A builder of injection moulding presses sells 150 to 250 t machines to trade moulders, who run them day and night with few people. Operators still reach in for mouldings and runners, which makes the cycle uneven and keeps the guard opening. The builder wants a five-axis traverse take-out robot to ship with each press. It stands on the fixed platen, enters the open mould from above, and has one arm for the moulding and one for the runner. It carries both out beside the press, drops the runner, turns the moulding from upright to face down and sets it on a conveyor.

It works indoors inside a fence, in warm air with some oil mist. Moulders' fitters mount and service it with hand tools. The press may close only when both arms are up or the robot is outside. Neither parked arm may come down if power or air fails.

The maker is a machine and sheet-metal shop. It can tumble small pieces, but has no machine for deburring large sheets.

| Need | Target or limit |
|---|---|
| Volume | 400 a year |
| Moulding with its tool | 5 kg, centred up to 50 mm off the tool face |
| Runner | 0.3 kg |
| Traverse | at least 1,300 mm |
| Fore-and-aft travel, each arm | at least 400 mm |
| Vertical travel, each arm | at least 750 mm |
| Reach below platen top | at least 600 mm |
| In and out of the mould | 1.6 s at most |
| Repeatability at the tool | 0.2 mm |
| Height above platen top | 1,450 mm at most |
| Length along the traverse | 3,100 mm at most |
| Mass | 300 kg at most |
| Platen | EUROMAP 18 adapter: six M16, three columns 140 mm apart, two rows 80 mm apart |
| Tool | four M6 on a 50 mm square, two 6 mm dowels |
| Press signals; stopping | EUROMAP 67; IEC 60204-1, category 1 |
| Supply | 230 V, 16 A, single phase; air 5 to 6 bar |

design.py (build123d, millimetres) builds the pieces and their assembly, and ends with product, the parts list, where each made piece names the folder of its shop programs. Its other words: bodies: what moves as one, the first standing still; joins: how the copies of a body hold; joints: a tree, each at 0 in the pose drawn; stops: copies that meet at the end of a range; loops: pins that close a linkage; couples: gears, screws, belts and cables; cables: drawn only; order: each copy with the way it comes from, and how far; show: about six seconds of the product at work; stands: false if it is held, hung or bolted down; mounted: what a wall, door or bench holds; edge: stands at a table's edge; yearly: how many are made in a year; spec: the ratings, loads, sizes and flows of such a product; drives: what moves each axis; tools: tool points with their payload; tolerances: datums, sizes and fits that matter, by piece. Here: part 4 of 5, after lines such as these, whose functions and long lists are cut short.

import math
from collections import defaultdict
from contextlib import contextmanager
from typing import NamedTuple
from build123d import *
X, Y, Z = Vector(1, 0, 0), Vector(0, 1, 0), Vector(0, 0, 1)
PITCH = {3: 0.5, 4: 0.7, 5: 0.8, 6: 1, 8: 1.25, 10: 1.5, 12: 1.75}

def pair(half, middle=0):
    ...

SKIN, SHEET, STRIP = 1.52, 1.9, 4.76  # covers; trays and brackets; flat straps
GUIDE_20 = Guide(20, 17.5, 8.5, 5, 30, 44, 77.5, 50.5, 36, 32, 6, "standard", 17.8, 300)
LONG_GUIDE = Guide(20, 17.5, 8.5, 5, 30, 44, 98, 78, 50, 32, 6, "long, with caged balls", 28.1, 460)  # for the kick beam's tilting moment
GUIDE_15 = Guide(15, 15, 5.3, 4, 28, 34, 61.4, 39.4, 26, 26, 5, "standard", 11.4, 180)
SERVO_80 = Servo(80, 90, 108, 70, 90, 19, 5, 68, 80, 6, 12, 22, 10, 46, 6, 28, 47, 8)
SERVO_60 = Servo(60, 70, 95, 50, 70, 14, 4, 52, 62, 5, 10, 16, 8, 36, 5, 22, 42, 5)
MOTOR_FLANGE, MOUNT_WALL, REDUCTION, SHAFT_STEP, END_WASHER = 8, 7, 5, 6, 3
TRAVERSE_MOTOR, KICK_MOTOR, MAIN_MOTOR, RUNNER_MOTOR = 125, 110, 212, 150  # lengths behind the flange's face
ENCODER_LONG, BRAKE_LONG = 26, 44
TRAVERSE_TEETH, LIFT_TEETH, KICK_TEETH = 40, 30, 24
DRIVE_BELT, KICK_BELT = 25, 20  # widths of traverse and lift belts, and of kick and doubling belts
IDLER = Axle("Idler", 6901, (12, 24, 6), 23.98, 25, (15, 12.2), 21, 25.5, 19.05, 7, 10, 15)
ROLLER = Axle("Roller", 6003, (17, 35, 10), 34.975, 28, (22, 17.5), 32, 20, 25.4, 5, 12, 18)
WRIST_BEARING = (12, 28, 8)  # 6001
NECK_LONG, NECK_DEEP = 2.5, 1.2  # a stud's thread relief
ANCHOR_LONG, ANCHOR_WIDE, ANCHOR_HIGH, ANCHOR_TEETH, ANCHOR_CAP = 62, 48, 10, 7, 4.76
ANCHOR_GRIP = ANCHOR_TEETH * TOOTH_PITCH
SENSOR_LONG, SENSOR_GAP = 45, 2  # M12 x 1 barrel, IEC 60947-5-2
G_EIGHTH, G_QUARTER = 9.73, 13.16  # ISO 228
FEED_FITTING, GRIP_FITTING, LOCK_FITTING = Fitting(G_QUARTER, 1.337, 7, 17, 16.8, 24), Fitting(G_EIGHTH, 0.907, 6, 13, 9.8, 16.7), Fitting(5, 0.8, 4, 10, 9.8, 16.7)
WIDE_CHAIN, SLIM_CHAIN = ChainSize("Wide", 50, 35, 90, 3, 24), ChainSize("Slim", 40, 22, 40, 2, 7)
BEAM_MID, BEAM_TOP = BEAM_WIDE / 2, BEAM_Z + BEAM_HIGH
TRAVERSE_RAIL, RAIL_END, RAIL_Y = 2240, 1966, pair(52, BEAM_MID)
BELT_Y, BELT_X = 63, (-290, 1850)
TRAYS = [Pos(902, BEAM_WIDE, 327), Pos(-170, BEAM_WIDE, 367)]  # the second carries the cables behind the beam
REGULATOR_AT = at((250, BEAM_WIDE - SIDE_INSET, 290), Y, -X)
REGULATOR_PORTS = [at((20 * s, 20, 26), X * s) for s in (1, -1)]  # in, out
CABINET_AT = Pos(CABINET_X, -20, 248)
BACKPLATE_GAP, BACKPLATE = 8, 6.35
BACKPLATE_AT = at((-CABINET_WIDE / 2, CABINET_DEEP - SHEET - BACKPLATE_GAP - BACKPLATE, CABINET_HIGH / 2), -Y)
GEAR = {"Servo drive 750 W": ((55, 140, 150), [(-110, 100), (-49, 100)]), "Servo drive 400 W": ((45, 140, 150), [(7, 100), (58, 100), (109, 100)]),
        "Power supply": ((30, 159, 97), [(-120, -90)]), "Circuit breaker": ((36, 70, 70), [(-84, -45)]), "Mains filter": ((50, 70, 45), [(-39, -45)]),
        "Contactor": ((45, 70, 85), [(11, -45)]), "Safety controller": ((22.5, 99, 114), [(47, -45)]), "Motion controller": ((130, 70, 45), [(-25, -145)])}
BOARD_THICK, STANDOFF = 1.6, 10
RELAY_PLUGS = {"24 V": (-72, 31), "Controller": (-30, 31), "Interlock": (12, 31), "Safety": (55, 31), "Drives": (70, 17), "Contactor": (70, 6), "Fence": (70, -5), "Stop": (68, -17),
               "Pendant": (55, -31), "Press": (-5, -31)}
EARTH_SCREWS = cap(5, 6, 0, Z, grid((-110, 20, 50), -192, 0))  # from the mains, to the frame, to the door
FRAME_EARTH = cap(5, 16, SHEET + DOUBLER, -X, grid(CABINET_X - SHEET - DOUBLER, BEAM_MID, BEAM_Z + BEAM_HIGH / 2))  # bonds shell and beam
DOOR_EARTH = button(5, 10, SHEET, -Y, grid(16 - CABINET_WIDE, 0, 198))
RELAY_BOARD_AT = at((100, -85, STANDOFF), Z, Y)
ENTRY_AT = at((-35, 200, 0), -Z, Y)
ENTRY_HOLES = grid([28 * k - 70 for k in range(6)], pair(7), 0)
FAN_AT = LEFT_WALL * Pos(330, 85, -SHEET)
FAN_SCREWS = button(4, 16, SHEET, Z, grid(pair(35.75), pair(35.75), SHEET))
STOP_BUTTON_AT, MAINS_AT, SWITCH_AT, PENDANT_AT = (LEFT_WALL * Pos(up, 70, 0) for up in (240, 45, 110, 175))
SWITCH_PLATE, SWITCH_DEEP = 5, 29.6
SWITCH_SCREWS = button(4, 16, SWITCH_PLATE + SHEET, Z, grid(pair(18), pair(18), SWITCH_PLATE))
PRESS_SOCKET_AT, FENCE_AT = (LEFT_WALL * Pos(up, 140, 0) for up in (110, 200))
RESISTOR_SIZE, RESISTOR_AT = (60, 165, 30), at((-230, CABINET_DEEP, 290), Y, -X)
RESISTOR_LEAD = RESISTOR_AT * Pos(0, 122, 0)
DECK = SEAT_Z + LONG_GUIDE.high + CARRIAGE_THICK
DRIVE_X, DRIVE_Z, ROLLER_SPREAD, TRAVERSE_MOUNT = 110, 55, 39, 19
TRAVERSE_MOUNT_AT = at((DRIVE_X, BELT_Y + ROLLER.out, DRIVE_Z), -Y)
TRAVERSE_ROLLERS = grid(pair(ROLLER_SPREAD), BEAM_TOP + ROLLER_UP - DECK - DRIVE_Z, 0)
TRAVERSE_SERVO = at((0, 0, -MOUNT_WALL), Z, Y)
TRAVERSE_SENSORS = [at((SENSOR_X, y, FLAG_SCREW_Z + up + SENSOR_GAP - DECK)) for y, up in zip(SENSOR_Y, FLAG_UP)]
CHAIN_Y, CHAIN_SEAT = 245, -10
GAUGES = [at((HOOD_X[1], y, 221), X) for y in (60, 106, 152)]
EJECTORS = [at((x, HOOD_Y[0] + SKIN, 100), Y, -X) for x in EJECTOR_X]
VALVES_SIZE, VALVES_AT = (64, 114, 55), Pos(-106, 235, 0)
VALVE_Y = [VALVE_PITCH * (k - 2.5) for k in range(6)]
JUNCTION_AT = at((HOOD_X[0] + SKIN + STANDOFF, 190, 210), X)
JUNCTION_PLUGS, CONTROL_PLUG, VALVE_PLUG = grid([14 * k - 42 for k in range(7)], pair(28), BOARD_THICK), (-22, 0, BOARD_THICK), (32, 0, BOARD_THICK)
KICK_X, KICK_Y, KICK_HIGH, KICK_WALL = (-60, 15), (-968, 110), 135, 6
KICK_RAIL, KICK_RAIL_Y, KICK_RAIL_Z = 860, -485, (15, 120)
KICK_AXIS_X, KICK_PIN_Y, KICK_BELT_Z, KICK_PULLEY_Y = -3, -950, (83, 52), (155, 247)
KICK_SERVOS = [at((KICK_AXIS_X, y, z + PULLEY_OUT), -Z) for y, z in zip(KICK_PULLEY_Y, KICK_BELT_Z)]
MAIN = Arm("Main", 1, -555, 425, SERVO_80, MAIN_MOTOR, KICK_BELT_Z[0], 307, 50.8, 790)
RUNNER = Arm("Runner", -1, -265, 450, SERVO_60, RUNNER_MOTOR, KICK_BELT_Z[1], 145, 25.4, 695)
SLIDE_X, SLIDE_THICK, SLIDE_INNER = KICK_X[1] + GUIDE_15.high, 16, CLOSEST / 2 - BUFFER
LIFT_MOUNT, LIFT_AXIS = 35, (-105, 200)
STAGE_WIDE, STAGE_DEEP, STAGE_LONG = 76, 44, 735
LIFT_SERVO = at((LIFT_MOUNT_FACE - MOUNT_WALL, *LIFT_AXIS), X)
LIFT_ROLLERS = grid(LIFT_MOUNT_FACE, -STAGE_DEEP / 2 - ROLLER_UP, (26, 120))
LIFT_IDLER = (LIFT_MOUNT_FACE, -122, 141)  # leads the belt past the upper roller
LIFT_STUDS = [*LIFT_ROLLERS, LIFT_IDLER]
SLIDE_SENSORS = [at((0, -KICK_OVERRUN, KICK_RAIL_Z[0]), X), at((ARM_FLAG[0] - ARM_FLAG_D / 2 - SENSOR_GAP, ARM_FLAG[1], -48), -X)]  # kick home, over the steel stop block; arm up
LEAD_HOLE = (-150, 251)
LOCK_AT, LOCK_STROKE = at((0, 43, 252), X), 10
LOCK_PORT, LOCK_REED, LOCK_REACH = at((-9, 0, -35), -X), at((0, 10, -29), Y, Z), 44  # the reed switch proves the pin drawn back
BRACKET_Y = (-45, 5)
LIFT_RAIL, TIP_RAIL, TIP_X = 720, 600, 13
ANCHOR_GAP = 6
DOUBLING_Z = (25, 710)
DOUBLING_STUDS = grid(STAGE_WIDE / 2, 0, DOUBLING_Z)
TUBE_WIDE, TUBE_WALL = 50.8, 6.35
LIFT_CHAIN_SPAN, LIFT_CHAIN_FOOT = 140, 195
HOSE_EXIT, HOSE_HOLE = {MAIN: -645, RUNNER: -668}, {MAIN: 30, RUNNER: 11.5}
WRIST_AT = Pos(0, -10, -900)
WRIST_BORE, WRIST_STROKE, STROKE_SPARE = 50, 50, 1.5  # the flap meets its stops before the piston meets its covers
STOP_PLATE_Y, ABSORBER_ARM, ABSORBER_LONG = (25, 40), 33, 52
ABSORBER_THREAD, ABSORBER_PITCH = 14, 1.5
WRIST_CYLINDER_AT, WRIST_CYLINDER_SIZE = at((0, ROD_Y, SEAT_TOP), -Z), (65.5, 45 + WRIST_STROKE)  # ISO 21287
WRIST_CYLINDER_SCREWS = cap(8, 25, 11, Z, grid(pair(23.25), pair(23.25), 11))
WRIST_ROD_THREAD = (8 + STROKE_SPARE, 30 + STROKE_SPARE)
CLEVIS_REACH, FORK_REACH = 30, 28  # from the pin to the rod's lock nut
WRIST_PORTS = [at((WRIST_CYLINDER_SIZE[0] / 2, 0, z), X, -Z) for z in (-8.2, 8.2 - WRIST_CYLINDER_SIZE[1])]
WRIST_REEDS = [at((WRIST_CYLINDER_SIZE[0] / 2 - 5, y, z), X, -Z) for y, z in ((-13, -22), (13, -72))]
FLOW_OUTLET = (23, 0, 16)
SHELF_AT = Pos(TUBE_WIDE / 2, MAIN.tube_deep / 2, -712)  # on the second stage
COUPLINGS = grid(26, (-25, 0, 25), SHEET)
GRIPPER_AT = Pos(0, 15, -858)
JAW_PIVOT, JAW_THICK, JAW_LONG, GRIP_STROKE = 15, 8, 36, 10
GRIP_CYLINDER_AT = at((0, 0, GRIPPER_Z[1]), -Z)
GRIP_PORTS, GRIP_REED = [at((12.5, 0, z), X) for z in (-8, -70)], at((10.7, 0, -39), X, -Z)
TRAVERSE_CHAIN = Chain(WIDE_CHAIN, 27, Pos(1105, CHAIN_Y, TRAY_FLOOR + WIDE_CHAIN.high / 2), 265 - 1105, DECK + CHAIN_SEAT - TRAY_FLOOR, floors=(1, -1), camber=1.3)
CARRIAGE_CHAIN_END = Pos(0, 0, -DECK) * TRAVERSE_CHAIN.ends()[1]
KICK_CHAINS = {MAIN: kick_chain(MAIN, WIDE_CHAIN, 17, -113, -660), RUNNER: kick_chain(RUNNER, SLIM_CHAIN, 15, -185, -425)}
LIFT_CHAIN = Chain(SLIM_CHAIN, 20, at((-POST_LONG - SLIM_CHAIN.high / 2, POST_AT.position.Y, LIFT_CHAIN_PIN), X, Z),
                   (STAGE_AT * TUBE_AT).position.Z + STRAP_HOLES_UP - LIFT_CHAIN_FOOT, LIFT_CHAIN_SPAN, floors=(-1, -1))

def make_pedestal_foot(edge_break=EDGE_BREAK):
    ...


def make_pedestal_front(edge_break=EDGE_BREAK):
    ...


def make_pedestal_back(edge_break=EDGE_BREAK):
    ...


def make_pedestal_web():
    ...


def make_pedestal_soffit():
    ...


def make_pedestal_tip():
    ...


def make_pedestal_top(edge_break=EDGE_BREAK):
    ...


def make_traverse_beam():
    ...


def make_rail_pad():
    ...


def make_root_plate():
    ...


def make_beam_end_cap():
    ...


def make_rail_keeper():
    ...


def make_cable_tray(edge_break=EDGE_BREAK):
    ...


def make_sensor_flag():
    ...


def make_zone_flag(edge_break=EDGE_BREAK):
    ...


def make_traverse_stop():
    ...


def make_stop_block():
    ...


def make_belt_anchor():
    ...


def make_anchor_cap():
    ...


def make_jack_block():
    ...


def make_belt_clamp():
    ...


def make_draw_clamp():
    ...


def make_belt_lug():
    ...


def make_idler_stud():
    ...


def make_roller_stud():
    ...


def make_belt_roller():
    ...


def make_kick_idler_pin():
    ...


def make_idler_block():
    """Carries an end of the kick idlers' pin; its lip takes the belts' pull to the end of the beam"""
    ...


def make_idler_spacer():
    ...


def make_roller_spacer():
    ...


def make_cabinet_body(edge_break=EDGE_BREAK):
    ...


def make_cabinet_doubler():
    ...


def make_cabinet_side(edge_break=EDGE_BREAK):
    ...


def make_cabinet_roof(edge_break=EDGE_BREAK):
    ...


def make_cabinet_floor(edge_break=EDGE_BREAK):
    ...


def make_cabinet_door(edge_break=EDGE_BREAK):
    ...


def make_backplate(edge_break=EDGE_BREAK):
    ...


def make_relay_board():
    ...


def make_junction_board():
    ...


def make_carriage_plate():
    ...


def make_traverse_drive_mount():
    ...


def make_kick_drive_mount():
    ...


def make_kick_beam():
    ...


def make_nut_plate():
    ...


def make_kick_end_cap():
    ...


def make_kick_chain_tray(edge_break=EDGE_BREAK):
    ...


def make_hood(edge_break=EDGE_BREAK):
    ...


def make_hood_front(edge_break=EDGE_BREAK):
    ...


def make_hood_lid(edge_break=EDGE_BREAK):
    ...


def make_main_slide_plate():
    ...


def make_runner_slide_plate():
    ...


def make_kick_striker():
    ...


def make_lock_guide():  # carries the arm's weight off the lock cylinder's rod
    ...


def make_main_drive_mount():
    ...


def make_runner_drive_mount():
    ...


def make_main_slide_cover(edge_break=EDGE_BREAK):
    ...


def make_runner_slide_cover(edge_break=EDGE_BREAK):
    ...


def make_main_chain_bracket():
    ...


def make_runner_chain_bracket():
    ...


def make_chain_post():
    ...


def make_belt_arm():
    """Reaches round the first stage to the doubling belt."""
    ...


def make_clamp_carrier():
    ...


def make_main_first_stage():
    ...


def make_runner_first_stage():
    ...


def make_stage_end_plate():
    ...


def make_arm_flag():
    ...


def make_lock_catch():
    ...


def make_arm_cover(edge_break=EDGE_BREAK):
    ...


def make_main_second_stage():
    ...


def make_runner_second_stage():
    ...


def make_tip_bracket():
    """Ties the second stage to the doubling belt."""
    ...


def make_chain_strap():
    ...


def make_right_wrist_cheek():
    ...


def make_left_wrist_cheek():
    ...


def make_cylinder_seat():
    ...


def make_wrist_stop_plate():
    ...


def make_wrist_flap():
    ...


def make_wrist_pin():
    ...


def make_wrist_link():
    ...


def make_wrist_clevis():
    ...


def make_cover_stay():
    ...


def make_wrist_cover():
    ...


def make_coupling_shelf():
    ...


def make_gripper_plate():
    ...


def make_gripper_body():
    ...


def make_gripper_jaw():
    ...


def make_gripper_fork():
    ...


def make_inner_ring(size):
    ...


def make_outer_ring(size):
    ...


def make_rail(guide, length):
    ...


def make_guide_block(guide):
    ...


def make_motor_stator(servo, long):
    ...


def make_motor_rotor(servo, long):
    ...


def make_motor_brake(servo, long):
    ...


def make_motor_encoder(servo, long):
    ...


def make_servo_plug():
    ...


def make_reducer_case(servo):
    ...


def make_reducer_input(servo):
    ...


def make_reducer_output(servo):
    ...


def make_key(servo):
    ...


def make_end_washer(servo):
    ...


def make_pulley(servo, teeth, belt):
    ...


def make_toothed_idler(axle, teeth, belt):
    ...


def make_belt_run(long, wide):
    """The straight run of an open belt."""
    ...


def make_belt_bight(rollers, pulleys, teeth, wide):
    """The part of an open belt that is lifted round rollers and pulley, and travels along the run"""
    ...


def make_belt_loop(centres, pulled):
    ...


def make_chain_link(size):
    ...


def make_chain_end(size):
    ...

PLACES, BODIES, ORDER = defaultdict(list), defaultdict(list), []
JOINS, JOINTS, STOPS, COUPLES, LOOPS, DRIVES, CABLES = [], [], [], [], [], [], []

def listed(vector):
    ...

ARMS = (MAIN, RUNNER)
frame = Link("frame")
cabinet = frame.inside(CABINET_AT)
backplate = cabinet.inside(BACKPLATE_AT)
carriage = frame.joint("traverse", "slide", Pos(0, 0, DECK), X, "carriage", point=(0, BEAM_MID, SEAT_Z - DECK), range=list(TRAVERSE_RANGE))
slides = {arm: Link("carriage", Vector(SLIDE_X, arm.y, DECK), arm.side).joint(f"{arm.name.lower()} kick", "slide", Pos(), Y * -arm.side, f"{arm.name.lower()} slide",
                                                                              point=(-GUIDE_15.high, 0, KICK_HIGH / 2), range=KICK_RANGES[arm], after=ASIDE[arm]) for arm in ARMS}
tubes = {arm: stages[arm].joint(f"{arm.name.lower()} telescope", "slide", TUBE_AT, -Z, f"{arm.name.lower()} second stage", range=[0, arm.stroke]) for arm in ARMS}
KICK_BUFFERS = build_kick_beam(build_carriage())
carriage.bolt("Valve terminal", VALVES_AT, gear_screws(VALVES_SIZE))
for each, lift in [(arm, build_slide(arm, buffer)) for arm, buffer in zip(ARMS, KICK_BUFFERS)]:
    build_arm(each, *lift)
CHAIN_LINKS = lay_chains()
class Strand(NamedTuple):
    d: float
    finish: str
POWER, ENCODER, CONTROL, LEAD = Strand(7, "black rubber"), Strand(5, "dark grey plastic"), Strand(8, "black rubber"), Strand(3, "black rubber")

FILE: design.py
MAINS, LINK, EARTH = Strand(6, "black rubber"), Strand(5, "black rubber"), Strand(3, "yellow plastic")
AIR_FEED, VACUUM, TOOL_AIR, AIR_6, AIR_4 = Strand(10, "blue plastic"), Strand(8, "#3f56c8 plastic"), Strand(8, "#ee5a24 plastic"), Strand(6, "#3f56c8 plastic"), Strand(4, "black plastic")
WIDE_LANES = [(12 * k - 30, layer) for k in range(6) for layer in (-7, 7)] + [(36, 0)]  # across a chain, and toward the inside of its bend
SLIM_LANES = [(-9, -4), (0, -4), (9, -4), (-4, 4), (3, 4), (-10, 4), (9, 4)]
SAG_Z, RISER_X = 135, -230


def cable(line, *legs):
    """Each leg is a body with the corners of a run on it, which are rounded, or a chain's name with a lane."""
    through = []
    for link, *corners in legs:
        if isinstance(link, str):
            pitch = (CHAIN_LINKS[link][1].point() - CHAIN_LINKS[link][0].point()).length
            through += [(each, (pitch / 2, *corners[0]), X) for each in CHAIN_LINKS[link]]
            continue
        points = [Vector(p) for p in corners]
        runs = [b - a for a, b in zip(points, points[1:])]
        room = [(run.length - 1) * (1 if k in (0, len(runs) - 1) else 0.5) for k, run in enumerate(runs)]
        through.append((link, points[0], runs[0].normalized()))
        for k, (corner, before, after) in enumerate(zip(points[1:], runs, runs[1:])):
            cut = min(room[k], room[k + 1], 10 * line.d * math.tan(math.radians(before.get_angle(after) / 2)) + 20)
            through += [(link, corner - before.normalized() * cut, before.normalized()), (link, corner + after.normalized() * cut, after.normalized())]
        through.append((link, points[-1], runs[-1].normalized()))
    CABLES.append({"d": line.d, "finish": line.finish, "through": [[link.body, listed(link.point(point)), listed(link.way(way))] for link, point, way in through]})


def terminal(piece, edge, across=0):
    """On the backplate: a terminal in the upper (1) or lower (-1) row of a unit."""
    (_, high, deep), [(x, y)] = GEAR[piece]
    return x + across, y + edge * (high / 2 - 6), deep - 12


def jumper(line, a, b, level):
    cable(line, (backplate, a, (*a[:2], level), (*b[:2], level), b))


def from_wall(line, place, inward, b):
    a = (BACKPLATE_AT.inverse() * place * Pos(inward)).position
    cable(line, (backplate, a, (a.X + 15, a.Y, a.Z), (*b[:2], a.Z), b))


def to_carriage(start, lane, *corners):
    """From a socket in the cabinet through its floor, the trays and the traverse chain, and up into the hood."""
    across, layer = WIDE_LANES[lane]
    hole, y, tray = cabinet.inside(ENTRY_AT).point(ENTRY_HOLES[lane]), CHAIN_Y + across, TRAYS[1].position.Z + 22 + layer
    inner = (backplate.frame.inverse() * Pos(hole)).position
    end = CARRIAGE_CHAIN_END.position - Vector(WIDE_CHAIN.pitch / 2 + 2, -across, layer)
    return [(backplate, start, (*start[:2], 205 - layer), (inner.X, -60, 205 - layer), (inner.X, -165, inner.Z), inner + Y * 4),
            (frame, hole - Z * 16, (hole.X, hole.Y, SAG_Z + layer), (RISER_X - layer, y, SAG_Z + layer), (RISER_X - layer, y, tray), (900, y, tray),
             (1000, y, TRAVERSE_CHAIN.start.position.Z + layer), (1060, y, TRAVERSE_CHAIN.start.position.Z + layer)),
            ("traverse chain", WIDE_LANES[lane]), (carriage, end, (185 - layer, y, end.Z), (185 - layer, y, corners[0][2]), *corners)]


def kick_lane(arm, lane):
    return (WIDE_LANES if arm is MAIN else SLIM_LANES)[lane]


def out_of_hood(arm, lane, high):
    """Down behind the hood's front, through its notch and along the kick tray."""
    (across, layer), pin = kick_lane(arm, lane), KICK_CHAINS[arm].start.position
    x, z = (across - 105, 13 + 0.7 * layer) if arm is MAIN else (across - 130, 31 + layer)
    return [(x, 85, high), (x, 85, z), (x, -10, z), (pin.X + across, -120, pin.Z + layer), (pin.X + across, pin.Y + 60, pin.Z + layer)]


def to_slide(arm, lane, *corners):
    """Through the kick chain and back in a bow to the height of the first corner, or to 210 on the runner arm."""
    (across, layer), chain = kick_lane(arm, lane), KICK_CHAINS[arm]
    x, y, z = chain.start.position.X - SLIDE_X + across, sum(BRACKET_Y) / 2, arm.bracket_z - chain.size.high / 2 - layer
    bow = [(x, y + arm.side * 80, z), (x, y + arm.side * 80, corners[0][2] if arm is MAIN else 210)]
    return [(f"{arm.name.lower()} kick chain", (across, layer)), (slides[arm], (x, y + arm.side * 25, z), *bow, *([] if arm is MAIN else [(x, corners[0][1], 210)]), *corners)]


def down_the_arm(arm, kick, lane, spot, *corners):
    """Through kick and lift chain and the second stage, and out of its side at a spot in the hole."""
    (across, layer), foot = SLIM_LANES[lane], LIFT_CHAIN.start.position
    x, y, z = SLIM_CHAIN.high / 2 - TUBE_WIDE / 2 - layer, arm.tube_deep / 2 + spot[0], HOSE_EXIT[arm] + spot[1]
    under = [(foot.X + layer, foot.Y - across, high) for high in (KICK_HIGH + 11 + layer, LIFT_CHAIN_FOOT - 12)]
    return [*to_slide(arm, kick, *([] if arm is MAIN else [(-140, *under[0][1:])]), *under), (f"{arm.name.lower()} lift chain", SLIM_LANES[lane]),
            (tubes[arm], (x + 11, y, -10), (x + 11, y, z), (TUBE_WIDE / 2, y, z)), (tubes[arm], (TUBE_WIDE / 2 + 1, y, z), (corners[0][0], y, z), *corners)]


def from_valve(valve, port, high):
    x, y, z = VALVES_AT.position + Vector(10 * port, VALVE_Y[valve], VALVES_SIZE[2])
    return [(x, y, z), (x, y, high)]


def from_junction(plug):
    mouth = (JUNCTION_AT * Pos(plug)).position
    return [tuple(mouth), (-85, mouth.Y, mouth.Z)]


def wire_cabinet():
    """Gives the fronts of the five drives."""
    drives = [Vector(x, y, size[2] - 2) for piece, (size, places) in GEAR.items() if "drive" in piece for x, y in places]
    relay = {name: tuple((RELAY_BOARD_AT * Pos(*plug, BOARD_THICK)).position) for name, plug in RELAY_PLUGS.items()}
    inlet, switch = (MAINS_AT * Pos(0, 0, -18)).position, (SWITCH_AT * Pos(-12, 0, -SWITCH_DEEP)).position
    cable(MAINS, (cabinet, inlet, inlet + X * 40, switch + X * 28, switch))
    from_wall(MAINS, SWITCH_AT, (12, 0, -SWITCH_DEEP), terminal("Circuit breaker", -1))
    from_wall(EARTH, MAINS_AT, (-6, 0, -18), (*EARTH_SCREWS.seats[0].position,))
    for seat, place in zip(EARTH_SCREWS.seats[1:], (CABINET_AT.inverse() * FRAME_EARTH.seats[0] * Pos(0, 0, 2), DOOR_EARTH.seats[0] * Pos(0, -4.5, -SHEET - 2))):
        start, end = seat.position, (BACKPLATE_AT.inverse() * place).position
        cable(EARTH, (backplate, start, (start.X, start.Y, end.Z), (start.X, end.Y, end.Z), end))
    jumper(MAINS, terminal("Circuit breaker", 1), terminal("Mains filter", 1), 110)
    jumper(MAINS, terminal("Mains filter", -1), terminal("Contactor", -1, 4.5), 125)
    jumper(MAINS, terminal("Mains filter", -1, -18), terminal("Power supply", 1), 130)
    jumper(LEAD, terminal("Power supply", -1, -9), terminal("Motion controller", -1, -54), 120)
    jumper(LEAD, terminal("Power supply", -1), relay["24 V"], 128)
    jumper(LEAD, terminal("Contactor", -1, 13.5), relay["Contactor"], 136)
    jumper(ENCODER, terminal("Motion controller", -1, 45), relay["Controller"], 80)
    jumper(LEAD, terminal("Motion controller", 1, 54), relay["Interlock"], 122)
    jumper(CONTROL, terminal("Safety controller", 1), relay["Safety"], 145)
    jumper(LEAD, relay["Drives"], tuple(drives[-1] + Vector(6, 33)), 160)
    from_wall(LEAD, FENCE_AT, (0, 0, -18), relay["Fence"])
    from_wall(LEAD, STOP_BUTTON_AT, (0, 0, -45), relay["Stop"])
    from_wall(ENCODER, PENDANT_AT, (0, 0, -18), relay["Pendant"])
    from_wall(CONTROL, PRESS_SOCKET_AT, (0, 0, 0), relay["Press"])
    from_wall(LEAD, FAN_AT, (-38, 25, -25), terminal("Power supply", -1, 9))
    for k, front in enumerate(drives):
        jumper(MAINS, terminal("Contactor", 1, 6 * k - 12), tuple(front + Vector(-6, -54)), 185)
        jumper(LEAD, terminal("Motion controller", 1, 9 * k - 36), tuple(front + Vector(0, 25)), 225)
    for front, following in zip(drives, drives[1:]):  # the common DC link; both channels of safe torque off, and the quick stop
        jumper(LEAD, tuple(front + Vector(6, 33)), tuple(following + Vector(-6, 33)), 170)
        jumper(LINK, tuple(front + Vector(6, -54)), tuple(following + Vector(-6, -38)), 170)
    hole, lead = RESISTOR_LEAD.position, (RESISTOR_AT * Pos(0, RESISTOR_SIZE[1] / 2, 14)).position
    socket = (BACKPLATE_AT * Pos(drives[0] + Vector(-6, -38))).position
    cable(LINK, (cabinet, lead, (hole.X, lead.Y, hole.Z), hole), (cabinet, hole - Y * 2, (hole.X, socket.Y - 30, hole.Z), socket - Y * 30, socket))
    return drives


def wire_motors(drives):
    for k, (line, socket) in enumerate(((POWER, Vector(6, -38)), (ENCODER, Vector(0, -10)))):
        start = [tuple(front + socket) for front in drives]
        plug = (TRAVERSE_MOUNT_AT * TRAVERSE_SERVO * Pos(SERVO_80.plugs(TRAVERSE_MOTOR)[k])).position
        cable(line, *to_carriage(start[1], (4, 10)[k], (plug.X, plug.Y, 150), plug))
        for arm, place, lanes, drive in zip(ARMS, KICK_SERVOS, ((5, 6), (7, 8)), (2, 3)):
            plug = (place * Pos(SERVO_60.plugs(KICK_MOTOR)[k])).position
            cable(line, *to_carriage(start[drive], lanes[k], tuple(plug + X * 50), plug))
        for arm, lanes, kick, drive in ((MAIN, (0, 1), (10, 0), 0), (RUNNER, (2, 3), (2, 0), 4)):
            plug, high = (LIFT_SERVO * Pos(arm.servo.plugs(arm.motor_long)[k])).position, 170 + 9 * lanes[k]
            cable(line, *to_carriage(start[drive], lanes[k], (70, 85, high), *out_of_hood(arm, kick[k], high)), *to_slide(arm, kick[k], tuple(plug + Y * (35 if arm is MAIN else 70)), plug))


def wire_sensors():
    plugs = iter(JUNCTION_PLUGS)
    cable(CONTROL, *to_carriage(terminal("Motion controller", 1, 45), 9, (60, 285, 210), (-85, 285, 210), *from_junction(CONTROL_PLUG)[::-1]))
    cable(ENCODER, (carriage, *from_junction(VALVE_PLUG), *from_valve(2, 2.4, 110)[::-1]))
    for place in TRAVERSE_SENSORS:
        tail = (place * Pos(0, 0, SENSOR_LONG)).position
        cable(LEAD, (carriage, *from_junction(next(plugs)), (-60, 112, 160), (60, 112, 160), (tail.X, tail.Y, 160), tail))
    for place in GAUGES:
        tail = (place * Pos(0, 5, -35)).position
        cable(LEAD, (carriage, *from_junction(next(plugs)), (-60, 105, 250), (60, 105, 250), tail - X * 60, tail))
    for arm, lanes in ((MAIN, (11, 9)), (RUNNER, (1, 6))):
        home, up = ((place * Pos(0, 0, SENSOR_LONG)).position for place in SLIDE_SENSORS)
        ways = ([(-90, -10, 256), (-30, *LEAD_HOLE), (0, *LEAD_HOLE)], [(-5, 9, 185), (-5, 9, -15), (-35, up.Y, up.Z), up])
        rests = ([(slides[arm], (SLIDE_THICK, *LEAD_HOLE), (110, *LEAD_HOLE), (110, LEAD_HOLE[0], 150), (110, home.Y, home.Z), home)], [])
        for lane, way, rest in zip(lanes, ways, rests):
            cable(LEAD, (carriage, *from_junction(next(plugs)), *out_of_hood(arm, lane, 150)), *to_slide(arm, lane, *way), *rest)
    for place, kick, lane, spot in zip(WRIST_REEDS, (1, 3), (5, 6), ((9, -4), (-9, -4))):
        tail = (WRIST_AT * WRIST_CYLINDER_AT * place * Pos(11, 0, 2.5)).position
        cable(LEAD, (carriage, *from_junction(next(plugs)), *out_of_hood(MAIN, kick, 150)), *down_the_arm(MAIN, kick, lane, spot, (40, 4, -665), (tail.X, tail.Y + 26, -683), (tail.X, tail.Y, -683), tail))
    tail = (LOCK_AT * LOCK_REED * Pos(11, 0, 2.5)).position
    cable(LEAD, (carriage, *from_junction(next(plugs)), *out_of_hood(MAIN, 12, 150)), *to_slide(MAIN, 12, (-100, 10, tail.Z), (-5, 10, tail.Z), (-5, tail.Y, tail.Z), tail))
    tail = (GRIPPER_AT * GRIP_CYLINDER_AT * GRIP_REED * Pos(0, 0, 5)).position
    cable(LEAD, (carriage, *from_junction(next(plugs)), *out_of_hood(RUNNER, 5, 150)), *down_the_arm(RUNNER, 5, 1, (0, 2.4), (70, tail.Y, tail.Z), tail))

def lay_hoses():
    outlet, (across, layer) = frame.inside(REGULATOR_AT * REGULATOR_PORTS[1]).point((0, 0, FEED_FITTING.high)), WIDE_LANES[11]
    chain, hood = to_carriage((0, 0, 0), 11, (60, 295, 185), *from_valve(5, -2.4, 185)[::-1])[2:]
    mouth = TRAVERSE_CHAIN.start.position + Vector(-45, across, layer)
    cable(AIR_FEED, (frame, outlet, outlet + X * 200, mouth - X * 260, mouth), chain, hood)
    for k, place in enumerate(WRIST_PORTS):
        mouth = (WRIST_AT * WRIST_CYLINDER_AT * place * Pos(FLOW_OUTLET)).position
        bow = [(mouth.X, mouth.Y, -651)] if k else [(mouth.X, -19, -668), (mouth.X, -19, -720), mouth + Z * 18]
        cable(AIR_6, (carriage, *from_valve(0, 2 * k - 1, 110), *out_of_hood(MAIN, 5 + 2 * k, 110)),
              *down_the_arm(MAIN, 5 + 2 * k, 3 + k, (3.5 - 7 * k, -6), *bow, mouth))
    for k, place in enumerate(GRIP_PORTS):
        mouth = (GRIPPER_AT * GRIP_CYLINDER_AT * place * Pos(0, 0, GRIP_FITTING.high)).position
        cable(AIR_4, (carriage, *from_valve(1, 2 * k - 1, 120), *out_of_hood(RUNNER, 3 + k, 120)), *down_the_arm(RUNNER, 3 + k, 3 + k, (2.1 - 4.2 * k, -1.4), (88 - 24 * k, mouth.Y, mouth.Z), mouth))
    port = (LOCK_AT * LOCK_PORT * Pos(0, 0, LOCK_FITTING.high)).position
    cable(AIR_4, (carriage, *from_valve(2, -1, 128), *out_of_hood(MAIN, 8, 128)), *to_slide(MAIN, 8, (-110, -10, 235), port - Y * 28, port))
    supplies = [(carriage, *from_valve(3, 1, 138), *out_of_hood(MAIN, 4, 138))] * 3
    for k, (place, gauge) in enumerate(zip(EJECTORS, GAUGES)):
        sensing, vacuum, air = ((place * Pos(0, up, 28)).position for up in (26, 42, 54))
        tail = (gauge * Pos(0, -5, -35)).position
        cable(AIR_6, (carriage, *from_valve(4 + k, 1, air.Z), (-80, 104, air.Z), (air.X, 104, air.Z), air))
        cable(AIR_4, (carriage, sensing, sensing + Y * 25, (195, tail.Y + 15, 160), (195, tail.Y, tail.Z), tail))
        supplies[2 * k] = (carriage, vacuum, vacuum + Y * 36, (30, 92, 150 + 10 * k), *out_of_hood(MAIN, 2 + 4 * k, 170))
    tail = (GAUGES[2] * Pos(0, -5, -35)).position
    cable(AIR_4, (carriage, *from_valve(0, -2.4, 140), (-60, 116, 145), (60, 116, 145), tail - X * 50, tail))
    for k, (line, supply, point) in enumerate(zip((VACUUM, TOOL_AIR, VACUUM), supplies, COUPLINGS[::-1])):
        top = (SHELF_AT * Pos(point)).position + Z * 20
        cable(line, supply, *down_the_arm(MAIN, 2 + 2 * k, k, (8.5 - 8.5 * k, 4), tuple(top + Z * 5), top), (tubes[MAIN], top - Z, top - Z * 75))


wire_motors(wire_cabinet())
wire_sensors()
lay_hoses()


# ---------------------------------------------------------------- the cycle

CHAINS = [("traverse chain", TRAVERSE_CHAIN, "traverse", 1), *[(f"{arm.name.lower()} kick chain", KICK_CHAINS[arm], f"{arm.name.lower()} kick", 1) for arm in ARMS],
          *[(f"{arm.name.lower()} lift chain", LIFT_CHAIN, f"{arm.name.lower()} lift", -2) for arm in ARMS]]  # name, chain, the axis that moves its end, and by how much
CYCLE = [({"main kick": 130, "runner kick": 10}, 0.5),  # wait over the mould
         ({"main lift": 410, "runner lift": 410, "runner grip": GRIP_STROKE}, 0.45),  # in and out again in 1.44 s
         ({"main kick": 230, "runner kick": -90}, 0.22),
         ({"runner grip": 0}, 0.1),
         ({"main kick": 130, "runner kick": 10}, 0.22),  # strip moulding and runner
         ({"main lift": 0, "runner lift": 0}, 0.45),
         ({"traverse": 1000, "wrist flip": 90}, 1.2),
         ({"runner grip": GRIP_STROKE, "main lift": 200}, 0.6),  # drop the runner, set the moulding down
         ({"runner grip": 0, "main lift": 0}, 0.6),
         ({"traverse": 0, "wrist flip": 0, "main kick": 0, "runner kick": 0}, 1.3)]
SHOW_STRIDE = 1.5


def bends(chain, moved):
    headings = [0, *chain.headings(moved)]
    return [b - a for a, b in zip(headings, headings[1:-1])]


def show():
    pose, moves = {axis: 0 for step, _ in CYCLE for axis in step}, []
    for step, seconds in CYCLE:
        goal = pose | step
        count = max(1, *[math.ceil(abs(gain * (goal[axis] - pose[axis])) / (SHOW_STRIDE * chain.size.pitch)) for _, chain, axis, gain in CHAINS])
        for k in range(1, count + 1):
            move = {axis: round(pose[axis] + (goal[axis] - pose[axis]) * k / count, 3) for axis in goal}
            for name, chain, axis, gain in CHAINS:
                move.update({f"{name} {n}": round(now - drawn, 4) for n, (now, drawn) in enumerate(zip(bends(chain, gain * move[axis]), bends(chain, 0)), 1) if n != 2})
            moves.append({"move": move, "seconds": round(seconds * (math.acos(1 - 2 * k / count) - math.acos(1 - 2 * (k - 1) / count)) / math.pi, 4), "steady": True})
        pose = goal
    return moves


# ---------------------------------------------------------------- pieces

PAINT, BLACK, BELT_WHITE = "#d9d9d5 paint", "black plastic", "#e8e8e2 plastic"
STEEL, SHEET_STEEL, ALUMINIUM, EXTRUDED = "mild steel S235", "steel DC01", "aluminium 6061-T6", "aluminium 6063-T6"


def made(material, finish, *names, **words):
    return {name: {"folder": name.lower().replace(" ", "_"), "material": material, "finish": finish, **words} for name in names}


def bought(name, material, finish, grams, *threads, **words):
    return {"bought": name, "material": material, "finish": finish, "grams": grams, **({"threads": [t for group in threads for t in group]} if threads else {}), **words}


def threads(d, span, *places, male=False, pitch=None):
    return [{"male": male, "d": d, "pitch": pitch or PITCH[d], "from": listed((place * Pos(0, 0, span[0])).position), "to": listed((place * Pos(0, 0, span[1])).position)} for place in places or [Pos()]]


def tapped(screws, deep):
    return threads(screws.d, (-screws.grip, -screws.grip - deep), *screws.seats)


def stud_threads(axle, points, way, side=1):
    return tapped(axle.studs([(x, side * y, z) for x, y, z in points], way), axle.thread_long)


def guide_pieces(axis, guide, length):
    name = f"profile rail and carriage {guide.size}, {guide.kind}, {length} long, {guide.kilonewtons} kN"
    return {f"{axis} rail": bought(name, "bearing steel", "ground steel", round(length * (2.21 if guide.size == 20 else 1.45))),
            f"{axis} block": bought(name, "bearing steel", "ground steel", guide.grams, tapped(guide.block_screws(0, 0), guide.tapped))}


def motor_pieces(motor, name, grams, brake=0):
    return {f"{motor} stator": bought(name, "aluminium and steel", "#70777f paint", round(0.68 * grams)), f"{motor} rotor": bought(name, "steel", "steel", round(0.26 * grams)),
            f"{motor} encoder": bought(name, "PBT", BLACK, round(0.06 * grams)), **({f"{motor} brake": bought(name, "steel", "#50525c paint", brake)} if brake else {})}


def reducer_pieces(servo, grams, torque, radial):
    name = f"planetary reducer, size {servo.body}, 5:1, {torque} N m, taper roller output bearings for {radial} N radial at mid-shaft, under 8 arcmin, sealed"
    return {f"Reducer {servo.frame} case": bought(name, "steel and aluminium", "#5d626e paint", round(0.65 * grams), tapped(servo.motor_screws(), 12), tapped(servo.face_screws(), servo.tapped)),
            f"Reducer {servo.frame} input": bought(name, "steel", "steel", round(0.08 * grams), tapped(servo.hub_screw(), 8)),
            f"Reducer {servo.frame} output": bought(name, "steel", "steel", round(0.27 * grams), tapped(servo.end_screw(), 21.5 - servo.end_screw().grip)),
            f"End washer M{servo.end_thread}": bought(f"shaft end washer M{servo.end_thread}, {servo.shaft + SHAFT_STEP} x {END_WASHER}", "steel", "blackened steel", round(0.006 * END_WASHER * (servo.shaft + SHAFT_STEP) ** 2)),
            f"Key {servo.key}": bought(f"parallel key DIN 6885 A {servo.key} x {servo.key} x {servo.key_long}", "steel C45", "steel", servo.key)}


def pulley_piece(servo, teeth, belt, grams):
    return bought(f"timing pulley HTD 5M, {teeth} teeth, {belt} mm belt, bore {servo.shaft}, keyway", "aluminium 6061", "aluminium", grams)


def fitting_piece(size, port, tube, grams):
    return bought(f"straight push-in fitting {port} for {tube} mm tube", "brass", "nickel", grams, threads(size.thread, (0, -size.long), male=True, pitch=size.pitch))


def belt_piece(wide, long, drawn=None):
    """drawn: the share of one belt that is drawn as two pieces, its run and its bight"""
    return bought(f"timing belt HTD 5M, {wide} wide, open, {long} long, polyurethane with steel cords", "polyurethane rubber", BELT_WHITE, round(0.0041 * wide * (drawn or long)), flexible=True)


WRIST_CYLINDER = f"compact air cylinder {WRIST_BORE} x {WRIST_STROKE} with two 24 V reed switches, outside thread M12 x 1.25, 1178 N out and 1057 N in at 6 bar"
GRIP_CYLINDER = f"round air cylinder 20 x {GRIP_STROKE} with a 24 V reed switch, 188 N at 6 bar"
LOCK_CYLINDER = f"stopper air cylinder 16 x {LOCK_STROKE} with a 24 V reed switch, spring extended"
MAIN_SWITCH = "rotary main switch, two poles, 230 V 16 A, 48 mm plate"
PIPE = {"pitch": GRIP_FITTING.pitch}

PIECES = {
    **made(STEEL, PAINT, "Pedestal foot", "Pedestal web", "Pedestal front", "Pedestal back", "Pedestal soffit", "Pedestal tip", "Pedestal top", "Traverse beam", "Root plate",
           "Rail pad", "Cabinet doubler"),
    **made(SHEET_STEEL, PAINT, "Beam end cap", "Cable tray", "Cabinet body", "Cabinet side", "Cabinet floor", "Cabinet roof", "Cabinet door", "Kick end cap", "Kick chain tray", "Hood", "Hood front", "Hood lid",
           "Main slide cover", "Runner slide cover", "Main chain bracket", "Runner chain bracket"),
    **made("aluminium 5052-H32", PAINT, "Arm cover", "Wrist cover"),
    **made(SHEET_STEEL, "zinc steel", "Sensor flag", "Zone flag", "Coupling shelf"),
    **made(STEEL, "zinc steel", "Lock guide", "Nut plate", "Anchor cap", "Chain strap", "Stop block", "Traverse stop", "Kick striker", "Lock catch", "Arm flag"),
    **made(EXTRUDED, PAINT, "Kick beam"),
    **made(EXTRUDED, "aluminium", "Main first stage", "Runner first stage", threads=stud_threads(IDLER, DOUBLING_STUDS, X)),
    **made(EXTRUDED, "aluminium", "Main second stage", "Runner second stage"),
    **made(ALUMINIUM, "aluminium", "Carriage plate", "Kick drive mount", "Rail keeper", "Belt anchor", "Jack block", "Belt clamp", "Belt lug", "Belt roller", "Idler block", "Wrist stop plate",
           "Chain post", "Belt arm", "Clamp carrier", "Stage end plate", "Tip bracket", "Cylinder seat", "Cover stay", "Gripper plate", "Gripper body", "Draw clamp", "Backplate"),
    **made(ALUMINIUM, "aluminium", "Traverse drive mount", threads=stud_threads(ROLLER, TRAVERSE_ROLLERS, Z)),
    **made(ALUMINIUM, "aluminium", "Main drive mount", threads=stud_threads(ROLLER, LIFT_STUDS, X)),
    **made(ALUMINIUM, "aluminium", "Runner drive mount", threads=stud_threads(ROLLER, LIFT_STUDS, X, -1)),
    **made(ALUMINIUM, "black anodised", "Main slide plate", "Runner slide plate"),
    **made(ALUMINIUM, "dark grey anodised", "Right wrist cheek", "Left wrist cheek", "Wrist flap"),
    **made("steel C45", "blackened steel", "Idler spacer", "Roller spacer", "Wrist pin", "Wrist link", "Gripper jaw"),
    **made("steel C45", "blackened steel", "Wrist clevis", threads=threads(12, (11, CLEVIS_REACH), pitch=1.25)),
    **made("steel C45", "blackened steel", "Gripper fork", threads=threads(8, (14, FORK_REACH))),
    **made("alloy steel 42CrMo4", "blackened steel", "Kick idler pin"),
    **made("alloy steel 42CrMo4", "blackened steel", "Idler stud", threads=threads(IDLER.thread, (-NECK_LONG, -IDLER.thread_long), male=True)),
    **made("alloy steel 42CrMo4", "blackened steel", "Roller stud", threads=threads(ROLLER.thread, (-NECK_LONG, -ROLLER.thread_long), male=True)),
    **made("FR4", "green plastic", "Relay board", "Junction board"),
    **guide_pieces("Traverse", LONG_GUIDE, TRAVERSE_RAIL), **guide_pieces("Kick", GUIDE_15, KICK_RAIL), **guide_pieces("Lift", GUIDE_20, LIFT_RAIL), **guide_pieces("Tip", GUIDE_15, TIP_RAIL),
    **motor_pieces("Traverse motor", "AC servo motor 750 W, 200 V, 2.39 N m, 3000 rpm, 17-bit encoder", 2400),
    **motor_pieces("Kick motor", "AC servo motor 400 W, 200 V, 1.27 N m, 3000 rpm, 17-bit encoder", 1300),
    **motor_pieces("Main lift motor", "AC servo motor 750 W, 200 V, 2.39 N m, 3000 rpm, 17-bit encoder, spring brake 2.4 N m", 2900, 800),
    **motor_pieces("Runner lift motor", "AC servo motor 400 W, 200 V, 1.27 N m, 3000 rpm, 17-bit encoder, spring brake 1.3 N m", 1300, 450),
    **reducer_pieces(SERVO_80, 3400, 110, 4200), **reducer_pieces(SERVO_60, 1700, 40, 2800),
    "Servo plug": bought("keyed servo cable plug with M15 x 1 coupling nut", "PA6 and brass", BLACK, 5, threads(15, (-9, -4), pitch=1)),
    "Traverse pulley": pulley_piece(SERVO_80, TRAVERSE_TEETH, DRIVE_BELT, 260),
    "Kick pulley": pulley_piece(SERVO_60, KICK_TEETH, KICK_BELT, 75),
    "Main lift pulley": pulley_piece(SERVO_80, LIFT_TEETH, DRIVE_BELT, 120),
    "Runner lift pulley": pulley_piece(SERVO_60, LIFT_TEETH, DRIVE_BELT, 130),
    "Toothed idler": bought(f"idler pulley HTD 5M, 24 teeth, 20 mm belt, bored {IDLER.seat} JS7 for two 6901 bearings", "aluminium 6061", "aluminium", 40),
    "Lift idler": bought(f"idler pulley HTD 5M, 30 teeth, 25 mm belt, bored {ROLLER.seat} JS7 for two 6003 bearings", "aluminium 6061", "aluminium", 55),
    "Traverse belt": belt_piece(DRIVE_BELT, 2475, 2135), "Traverse belt bight": belt_piece(DRIVE_BELT, 2475, 340),
    "Lift belt": belt_piece(DRIVE_BELT, 1055, 575), "Lift belt bight": belt_piece(DRIVE_BELT, 1055, 480),
    "Main kick belt": belt_piece(KICK_BELT, 2320), "Runner kick belt": belt_piece(KICK_BELT, 2505), "Doubling belt": belt_piece(KICK_BELT, 1485),
    **{f"{size.name} cable chain {part}": bought(f"cable drag chain {size.high} x {size.wide}, pitch {size.pitch}, end links with strain relief", "PA6-GF30", BLACK, grams) for size, grams in ((WIDE_CHAIN, 60), (SLIM_CHAIN, 16)) for part in ("link", "end")},
    **{f"Bearing {size} {ring} ring": {"bought": f"BEARING {size}"} for size in (IDLER.bearing, ROLLER.bearing, 6001) for ring in ("inner", "outer")},  # 6901 and 6003 are ordered with C3 clearance
    "Link bush": bought("wrapped composite bush 8 x 10 x 12", "mild steel strip with sintered bronze and PTFE lining", "tin-plated steel", 2.6),
    "Large washer M5": bought("large or penny washer ISO7093 M5, 15 x 1, zinc steel", "mild steel", "zinc steel", 1.21),
    "Circlip 17": bought("shaft circlip DIN 471 17 x 1, groove 16.2 x 1.1", "spring steel", "blackened spring steel", 0.833),
    "Circlip 12": bought("shaft circlip DIN 471 12 x 1, groove 11.5 x 1.1", "spring steel", "blackened spring steel", 0.496),
    "Buffer 15": bought("rubber stop buffer 15 x 15, stud M4 x 10", "rubber", "black rubber", 6, threads(4, (0, -10), male=True)),
    "Buffer 20": bought("rubber stop buffer 20 x 15, stud M6 x 18", "rubber", "black rubber", 13, threads(6, (0, -18), male=True)),
    "Wrist cylinder": bought(WRIST_CYLINDER, "aluminium", "aluminium", 678, tapped(WRIST_CYLINDER_SCREWS, 16), threads(G_EIGHTH, (0, -5), *WRIST_PORTS, **PIPE)),
    "Wrist piston": bought(WRIST_CYLINDER, "stainless steel", "chrome", 153, threads(12, WRIST_ROD_THREAD, male=True, pitch=1.25)),
    "Shock absorber": bought("miniature shock absorber M14 x 1.5, stroke 6, 12 J, with integral stop and a plunger guided for side load", "steel", "blackened steel", 47,
                             threads(ABSORBER_THREAD, (2, ABSORBER_LONG - 5), male=True, pitch=ABSORBER_PITCH)),
    "Gripper cylinder": bought(GRIP_CYLINDER, "stainless steel 304 and aluminium", "aluminium", 120, threads(22, (0, 20), male=True, pitch=1.5), threads(G_EIGHTH, (0, -7), *GRIP_PORTS, **PIPE)),
    "Gripper piston": bought(GRIP_CYLINDER, "stainless steel", "chrome", 45, threads(8, (24, 44), male=True)),
    "Lock cylinder": bought(LOCK_CYLINDER, "aluminium", "aluminium", 45, threads(16, (0, 16), male=True, pitch=1.5), threads(LOCK_FITTING.thread, (0, -6), LOCK_PORT)),
    "Lock piston": bought(LOCK_CYLINDER, "steel", "chrome", 50),
    "Flow control": bought("one-way flow control G1/8, 6 mm tube", "brass and PBT", BLACK, 22, threads(G_EIGHTH, (0, -4.5), male=True, **PIPE)),
    "Push-in fitting": fitting_piece(GRIP_FITTING, "G1/8", 4, 13), "Feed fitting": fitting_piece(FEED_FITTING, "G1/4", 10, 29), "Lock fitting": fitting_piece(LOCK_FITTING, "M5", 4, 8),
    "Tool coupling": bought("bulkhead push-in coupling M12 x 1, 8 mm tube", "brass", "blackened steel", 18, threads(12, (0, -16), male=True, pitch=1)),
    "Valve terminal": bought("valve terminal, two 5/2 and four 3/2 solenoid valves 24 V 1 W, push-in ports, silencer, first 5/2 valve with pilot-operated check valves in both outlets and a hand bleed", "aluminium", "aluminium", 700),
    "Vacuum ejector": bought("vacuum ejector with silencer, nozzle 1.0", "aluminium", BLACK, 70, threads(5, (0, 11))),
    "Filter regulator": bought("self-draining air filter regulator G1/4 with gauge", "aluminium", "aluminium", 380, threads(G_QUARTER, (0, -10), *REGULATOR_PORTS, pitch=FEED_FITTING.pitch)),
    "Pressure switch": bought("pressure and vacuum switch with display, 24 V, 22 mm panel mount", "PBT", "dark grey plastic", 35, threads(22, (0, -35), male=True, pitch=1.5)),
    "Wrist reed switch": bought(WRIST_CYLINDER, "PA6", BLACK, 1), "Gripper reed switch": bought(GRIP_CYLINDER, "PA6", BLACK, 1), "Lock reed switch": bought(LOCK_CYLINDER, "PA6", BLACK, 1),
    # a broken lead reads as a limit reached, and as an arm that is not up or not outside the press
    **{name: bought(f"inductive proximity switch M12 x 1, flush, 4 mm, 24 V 200 mA, PNP, normally {rest}", "brass", "orange plastic", 25, threads(12, (0, SENSOR_LONG - 5), male=True, pitch=1))
       for name, rest in (("Proximity switch", "closed"), ("Interlock switch", "open"))},
    "Servo drive 750 W": bought("AC servo drive 230 V 750 W, 5 A, 15 A peak, with brake output, dynamic brake, quick stop input, DC link terminals and two-channel safe torque off", "PC-ABS and aluminium", "dark grey plastic", 1200),
    "Servo drive 400 W": bought("AC servo drive 230 V 400 W, 2.8 A, 8.4 A peak, with brake output, dynamic brake, quick stop input, DC link terminals and two-channel safe torque off", "PC-ABS and aluminium", "dark grey plastic", 800),
    "Power supply": bought("enclosed power supply 24 V 150 W, 6.5 A, on a wall bracket", "aluminium", "aluminium", 520),
    "Circuit breaker": bought("circuit breaker, two poles, 230 V 16 A", "PA6", "white plastic", 220),
    "Main switch plate": bought(MAIN_SWITCH, "ABS", "grey plastic", 17), "Main switch body": bought(MAIN_SWITCH, "PA6", BLACK, 55, tapped(SWITCH_SCREWS, 12)),
    "Mains filter": bought("mains filter 250 V 20 A", "steel", "zinc steel", 300),
    "Contactor": bought("contactor 25 A, coil 24 V, with mirror contact", "PA6", "grey plastic", 380),
    "Safety controller": bought("safety controller 24 V 3 W, PL e, four two-channel inputs with test pulses, reset and feedback inputs, four safe outputs with off-delay", "PA6", "yellow plastic", 160),
    "Motion controller": bought("five-axis motion controller 24 V 10 W", "steel", BLACK, 450),
    "Braking resistor": bought("braking resistor 50 ohm 200 W, aluminium case, with thermal cut-out", "aluminium", "aluminium", 520),
    "Fan": bought("fan 80 x 25, 24 V 2 W", "PBT", BLACK, 80, tapped(FAN_SCREWS, 25)),
    "Emergency stop button": bought("emergency stop button 22 mm, four break contacts", "PA6", "red plastic", 60, threads(22, (0, -45), male=True, pitch=1.5)),
    "Mains socket": bought("circular power socket, 3 poles, 250 V 20 A", "zinc", "nickel", 35, threads(22, (0, -18), male=True, pitch=1.5)),
    "Pendant socket": bought("circular signal socket, 17 female contacts, for the teach pendant", "zinc", "nickel", 45, threads(22, (0, -18), male=True, pitch=1.5)),
    "Fence socket": bought("circular signal socket M12, 4 female contacts, for the fence gate's switch", "zinc", "nickel", 35, threads(22, (0, -18), male=True, pitch=1.5)),
    "Press socket": bought("EUROMAP 67 socket, 50 contacts, bulkhead housing", "aluminium", "grey paint", 180),
    "Cable entry": bought("split cable entry frame with twelve strain relief grommets", "PA6", "grey plastic", 150),
    **{f"Grommet {hole}": bought(f"open rubber edge bush for a {hole} mm hole", "rubber", "black rubber", grams) for hole, grams in ((9, 0.3), (11.5, 0.5), (30, 1.5))},
    "Edge grommet": bought("clip-on edge grommet strip for 1 to 2 mm sheet", "rubber", "black rubber", 4),
    "Panel nut": bought("panel nut M22 x 1.5", "brass", "nickel", 7, threads(22, (0, 4), pitch=1.5)),
    "Standoff": bought(f"hexagon standoff M3 x {STANDOFF}", "brass", "nickel", 2, threads(3, (0, STANDOFF))),
    "Backplate spacer": bought(f"spacer sleeve 5.3 x 10 x {BACKPLATE_GAP}", "steel", "zinc steel", 3),
    "Thin nut M14": {"bought": "ISO4035 M14x1.5"}, "Thin nut M12": {"bought": "ISO4035 M12x1"}, "Rod nut M12": {"bought": "ISO4035 M12x1.25"}, "Thin nut M8": {"bought": "ISO4035 M8"},
    "Clinch nut": {"bought": "CLINCH M4"}, "Nut M5": {"bought": "ISO4032 M5"}, "Set screw": {"bought": "ISO4026 M4x6"},
    # all screws go in with medium thread lock
    **{name: {"bought": f"{standard} {name.split()[-1]}"} for name in PLACES for kind, standard in (("Cap screw", "ISO4762"), ("Button screw", "ISO7380"), ("Dowel", "ISO2338")) if name.startswith(kind)},
}


def copies(name, piece):
    return [place * piece for place in PLACES[name]]


if __name__ == "__main__":
    assembly = Compound(children=[
        *copies("Pedestal foot", make_pedestal_foot()),  # Pedestal foot
        *copies("Pedestal web", make_pedestal_web()),  # Pedestal web
        *copies("Pedestal front", make_pedestal_front()),  # Pedestal front
        *copies("Pedestal back", make_pedestal_back()),  # Pedestal back
        *copies("Pedestal soffit", make_pedestal_soffit()),  # Pedestal soffit
        *copies("Pedestal tip", make_pedestal_tip()),  # Pedestal tip
        *copies("Pedestal top", make_pedestal_top()),  # Pedestal top
        *copies("Traverse beam", make_traverse_beam()),  # Traverse beam
        *copies("Root plate", make_root_plate()),  # Root plate
        *copies("Rail pad", make_rail_pad()),  # Rail pad
        *copies("Cabinet doubler", make_cabinet_doubler()),  # Cabinet doubler
        *copies("Beam end cap", make_beam_end_cap()),  # Beam end cap
        *copies("Cable tray", make_cable_tray()),  # Cable tray
        *copies("Cabinet body", make_cabinet_body()),  # Cabinet body
        *copies("Cabinet side", make_cabinet_side()),  # Cabinet side
        *copies("Cabinet floor", make_cabinet_floor()),  # Cabinet floor
        *copies("Cabinet roof", make_cabinet_roof()),  # Cabinet roof
        *copies("Cabinet door", make_cabinet_door()),  # Cabinet door
        *copies("Kick end cap", make_kick_end_cap()),  # Kick end cap
        *copies("Kick chain tray", make_kick_chain_tray()),  # Kick chain tray
        *copies("Hood", make_hood()),  # Hood
        *copies("Hood front", make_hood_front()),  # Hood front
        *copies("Hood lid", make_hood_lid()),  # Hood lid
        *copies("Main slide cover", make_main_slide_cover()),  # Main slide cover
        *copies("Runner slide cover", make_runner_slide_cover()),  # Runner slide cover
        *copies("Main chain bracket", make_main_chain_bracket()),  # Main chain bracket
        *copies("Runner chain bracket", make_runner_chain_bracket()),  # Runner chain bracket
        *copies("Arm cover", make_arm_cover()),  # Arm cover
        *copies("Wrist cover", make_wrist_cover()),  # Wrist cover
        *copies("Sensor flag", make_sensor_flag()),  # Sensor flag
        *copies("Zone flag", make_zone_flag()),  # Zone flag
        *copies("Coupling shelf", make_coupling_shelf()),  # Coupling shelf
        *copies("Lock guide", make_lock_guide()),  # Lock guide
        *copies("Nut plate", make_nut_plate()),  # Nut plate
        *copies("Anchor cap", make_anchor_cap()),  # Anchor cap
        *copies("Chain strap", make_chain_strap()),  # Chain strap
        *copies("Stop block", make_stop_block()),  # Stop block
        *copies("Traverse stop", make_traverse_stop()),  # Traverse stop
        *copies("Kick striker", make_kick_striker()),  # Kick striker
        *copies("Lock catch", make_lock_catch()),  # Lock catch
        *copies("Arm flag", make_arm_flag()),  # Arm flag
        *copies("Kick beam", make_kick_beam()),  # Kick beam
        *copies("Main first stage", make_main_first_stage()),  # Main first stage
        *copies("Runner first stage", make_runner_first_stage()),  # Runner first stage
        *copies("Main second stage", make_main_second_stage()),  # Main second stage
        *copies("Runner second stage", make_runner_second_stage()),  # Runner second stage
        *copies("Carriage plate", make_carriage_plate()),  # Carriage plate
        *copies("Kick drive mount", make_kick_drive_mount()),  # Kick drive mount
        *copies("Rail keeper", make_rail_keeper()),  # Rail keeper
        *copies("Belt anchor", make_belt_anchor()),  # Belt anchor
        *copies("Jack block", make_jack_block()),  # Jack block
        *copies("Belt clamp", make_belt_clamp()),  # Belt clamp
        *copies("Belt lug", make_belt_lug()),  # Belt lug
        *copies("Belt roller", make_belt_roller()),  # Belt roller
        *copies("Idler block", make_idler_block()),  # Idler block
        *copies("Wrist stop plate", make_wrist_stop_plate()),  # Wrist stop plate
        *copies("Chain post", make_chain_post()),  # Chain post
        *copies("Belt arm", make_belt_arm()),  # Belt arm
        *copies("Clamp carrier", make_clamp_carrier()),  # Clamp carrier
        *copies("Stage end plate", make_stage_end_plate()),  # Stage end plate
        *copies("Tip bracket", make_tip_bracket()),  # Tip bracket
        *copies("Cylinder seat", make_cylinder_seat()),  # Cylinder seat
        *copies("Cover stay", make_cover_stay()),  # Cover stay
        *copies("Gripper plate", make_gripper_plate()),  # Gripper plate
        *copies("Gripper body", make_gripper_body()),  # Gripper body
        *copies("Draw clamp", make_draw_clamp()),  # Draw clamp
        *copies("Backplate", make_backplate()),  # Backplate
        *copies("Traverse drive mount", make_traverse_drive_mount()),  # Traverse drive mount
        *copies("Main drive mount", make_main_drive_mount()),  # Main drive mount
        *copies("Runner drive mount", make_runner_drive_mount()),  # Runner drive mount
        *copies("Main slide plate", make_main_slide_plate()),  # Main slide plate
        *copies("Runner slide plate", make_runner_slide_plate()),  # Runner slide plate
        *copies("Right wrist cheek", make_right_wrist_cheek()),  # Right wrist cheek
        *copies("Left wrist cheek", make_left_wrist_cheek()),  # Left wrist cheek
        *copies("Wrist flap", make_wrist_flap()),  # Wrist flap
        *copies("Kick idler pin", make_kick_idler_pin()),  # Kick idler pin
        *copies("Wrist pin", make_wrist_pin()),  # Wrist pin
        *copies("Wrist link", make_wrist_link()),  # Wrist link
        *copies("Wrist clevis", make_wrist_clevis()),  # Wrist clevis
        *copies("Gripper jaw", make_gripper_jaw()),  # Gripper jaw
        *copies("Gripper fork", make_gripper_fork()),  # Gripper fork
        *copies("Idler stud", make_idler_stud()),  # Idler stud
        *copies("Roller stud", make_roller_stud()),  # Roller stud
        *copies("Idler spacer", make_idler_spacer()),  # Idler spacer
        *copies("Roller spacer", make_roller_spacer()),  # Roller spacer
        *copies("Relay board", make_relay_board()),  # Relay board
        *copies("Junction board", make_junction_board()),  # Junction board
        *copies("Traverse rail", make_rail(LONG_GUIDE, TRAVERSE_RAIL)),  # Traverse rail
        *copies("Traverse block", make_guide_block(LONG_GUIDE)),  # Traverse block
        *copies("Kick rail", make_rail(GUIDE_15, KICK_RAIL)),  # Kick rail
        *copies("Kick block", make_guide_block(GUIDE_15)),  # Kick block
        *copies("Lift rail", make_rail(GUIDE_20, LIFT_RAIL)),  # Lift rail
        *copies("Lift block", make_guide_block(GUIDE_20)),  # Lift block
        *copies("Tip rail", make_rail(GUIDE_15, TIP_RAIL)),  # Tip rail
        *copies("Tip block", make_guide_block(GUIDE_15)),  # Tip block
        *copies("Traverse motor stator", make_motor_stator(SERVO_80, TRAVERSE_MOTOR - ENCODER_LONG)),  # Traverse motor stator
        *copies("Traverse motor rotor", make_motor_rotor(SERVO_80, TRAVERSE_MOTOR - ENCODER_LONG)),  # Traverse motor rotor
        *copies("Traverse motor encoder", make_motor_encoder(SERVO_80, TRAVERSE_MOTOR)),  # Traverse motor encoder
        *copies("Kick motor stator", make_motor_stator(SERVO_60, KICK_MOTOR - ENCODER_LONG)),  # Kick motor stator
        *copies("Kick motor rotor", make_motor_rotor(SERVO_60, KICK_MOTOR - ENCODER_LONG)),  # Kick motor rotor
        *copies("Kick motor encoder", make_motor_encoder(SERVO_60, KICK_MOTOR)),  # Kick motor encoder
        *copies("Main lift motor stator", make_motor_stator(SERVO_80, MAIN_MOTOR - ENCODER_LONG - BRAKE_LONG)),  # Main lift motor stator
        *copies("Main lift motor rotor", make_motor_rotor(SERVO_80, MAIN_MOTOR - ENCODER_LONG - BRAKE_LONG)),  # Main lift motor rotor
        *copies("Main lift motor encoder", make_motor_encoder(SERVO_80, MAIN_MOTOR)),  # Main lift motor encoder
        *copies("Main lift motor brake", make_motor_brake(SERVO_80, MAIN_MOTOR)),  # Main lift motor brake
        *copies("Runner lift motor stator", make_motor_stator(SERVO_60, RUNNER_MOTOR - ENCODER_LONG - BRAKE_LONG)),  # Runner lift motor stator
        *copies("Runner lift motor rotor", make_motor_rotor(SERVO_60, RUNNER_MOTOR - ENCODER_LONG - BRAKE_LONG)),  # Runner lift motor rotor
        *copies("Runner lift motor encoder", make_motor_encoder(SERVO_60, RUNNER_MOTOR)),  # Runner lift motor encoder
        *copies("Runner lift motor brake", make_motor_brake(SERVO_60, RUNNER_MOTOR)),  # Runner lift motor brake
        *copies("Reducer 80 case", make_reducer_case(SERVO_80)),  # Reducer 80 case
        *copies("Reducer 80 input", make_reducer_input(SERVO_80)),  # Reducer 80 input
        *copies("Reducer 80 output", make_reducer_output(SERVO_80)),  # Reducer 80 output
        *copies("Key 6", make_key(SERVO_80)),  # Key 6
        *copies("End washer M8", make_end_washer(SERVO_80)),  # End washer M8
        *copies("Reducer 60 case", make_reducer_case(SERVO_60)),  # Reducer 60 case
        *copies("Reducer 60 input", make_reducer_input(SERVO_60)),  # Reducer 60 input
        *copies("Reducer 60 output", make_reducer_output(SERVO_60)),  # Reducer 60 output
        *copies("Key 5", make_key(SERVO_60)),  # Key 5
        *copies("End washer M5", make_end_washer(SERVO_60)),  # End washer M5
        *copies("Servo plug", make_servo_plug()),  # Servo plug
        *copies("Traverse pulley", make_pulley(SERVO_80, TRAVERSE_TEETH, DRIVE_BELT)),  # Traverse pulley
        *copies("Kick pulley", make_pulley(SERVO_60, KICK_TEETH, KICK_BELT)),  # Kick pulley
        *copies("Main lift pulley", make_pulley(SERVO_80, LIFT_TEETH, DRIVE_BELT)),  # Main lift pulley
        *copies("Runner lift pulley", make_pulley(SERVO_60, LIFT_TEETH, DRIVE_BELT)),  # Runner lift pulley
        *copies("Toothed idler", make_toothed_idler(IDLER, KICK_TEETH, KICK_BELT)),  # Toothed idler
        *copies("Lift idler", make_toothed_idler(ROLLER, LIFT_TEETH, DRIVE_BELT)),  # Lift idler
        *copies("Traverse belt", make_belt_run(BELT_X[1] - BELT_X[0] + 2 * ANCHOR_GRIP, DRIVE_BELT)),  # Traverse belt
        *copies("Traverse belt bight", make_belt_bight(pair(ROLLER_SPREAD), [(0, DECK + DRIVE_Z - BEAM_TOP - ANCHOR_HIGH)], TRAVERSE_TEETH, DRIVE_BELT)),  # Traverse belt bight
        *copies("Lift belt", make_belt_run(STAGE_LONG - 2 * (ANCHOR_GAP + ANCHOR_LONG - ANCHOR_GRIP), DRIVE_BELT)),  # Lift belt
        *copies("Lift belt bight", make_belt_bight([z for _, _, z in LIFT_ROLLERS], [(z, -y - STAGE_DEEP / 2 - ANCHOR_HIGH) for y, z in (LIFT_AXIS, LIFT_IDLER[1:])], LIFT_TEETH, DRIVE_BELT)),  # Lift belt bight
        *copies("Main kick belt", make_belt_loop(KICK_PULLEY_Y[0] - KICK_PIN_Y, (1, 1))),  # Main kick belt
        *copies("Runner kick belt", make_belt_loop(KICK_PULLEY_Y[1] - KICK_PIN_Y, (1, 1))),  # Runner kick belt
        *copies("Doubling belt", make_belt_loop(DOUBLING_Z[1] - DOUBLING_Z[0], (1, -1))),  # Doubling belt
        *copies("Wide cable chain link", make_chain_link(WIDE_CHAIN)),  # Wide cable chain link
        *copies("Wide cable chain end", make_chain_end(WIDE_CHAIN)),  # Wide cable chain end
        *copies("Slim cable chain link", make_chain_link(SLIM_CHAIN)),  # Slim cable chain link
        *copies("Slim cable chain end", make_chain_end(SLIM_CHAIN)),  # Slim cable chain end
        *copies("Bearing 6901 inner ring", make_inner_ring(IDLER.size)),  # Bearing 6901 inner ring
        *copies("Bearing 6901 outer ring", make_outer_ring(IDLER.size)),  # Bearing 6901 outer ring
        *copies("Bearing 6003 inner ring", make_inner_ring(ROLLER.size)),  # Bearing 6003 inner ring
        *copies("Bearing 6003 outer ring", make_outer_ring(ROLLER.size)),  # Bearing 6003 outer ring
        *copies("Bearing 6001 inner ring", make_inner_ring(WRIST_BEARING)),  # Bearing 6001 inner ring
        *copies("Bearing 6001 outer ring", make_outer_ring(WRIST_BEARING)),  # Bearing 6001 outer ring
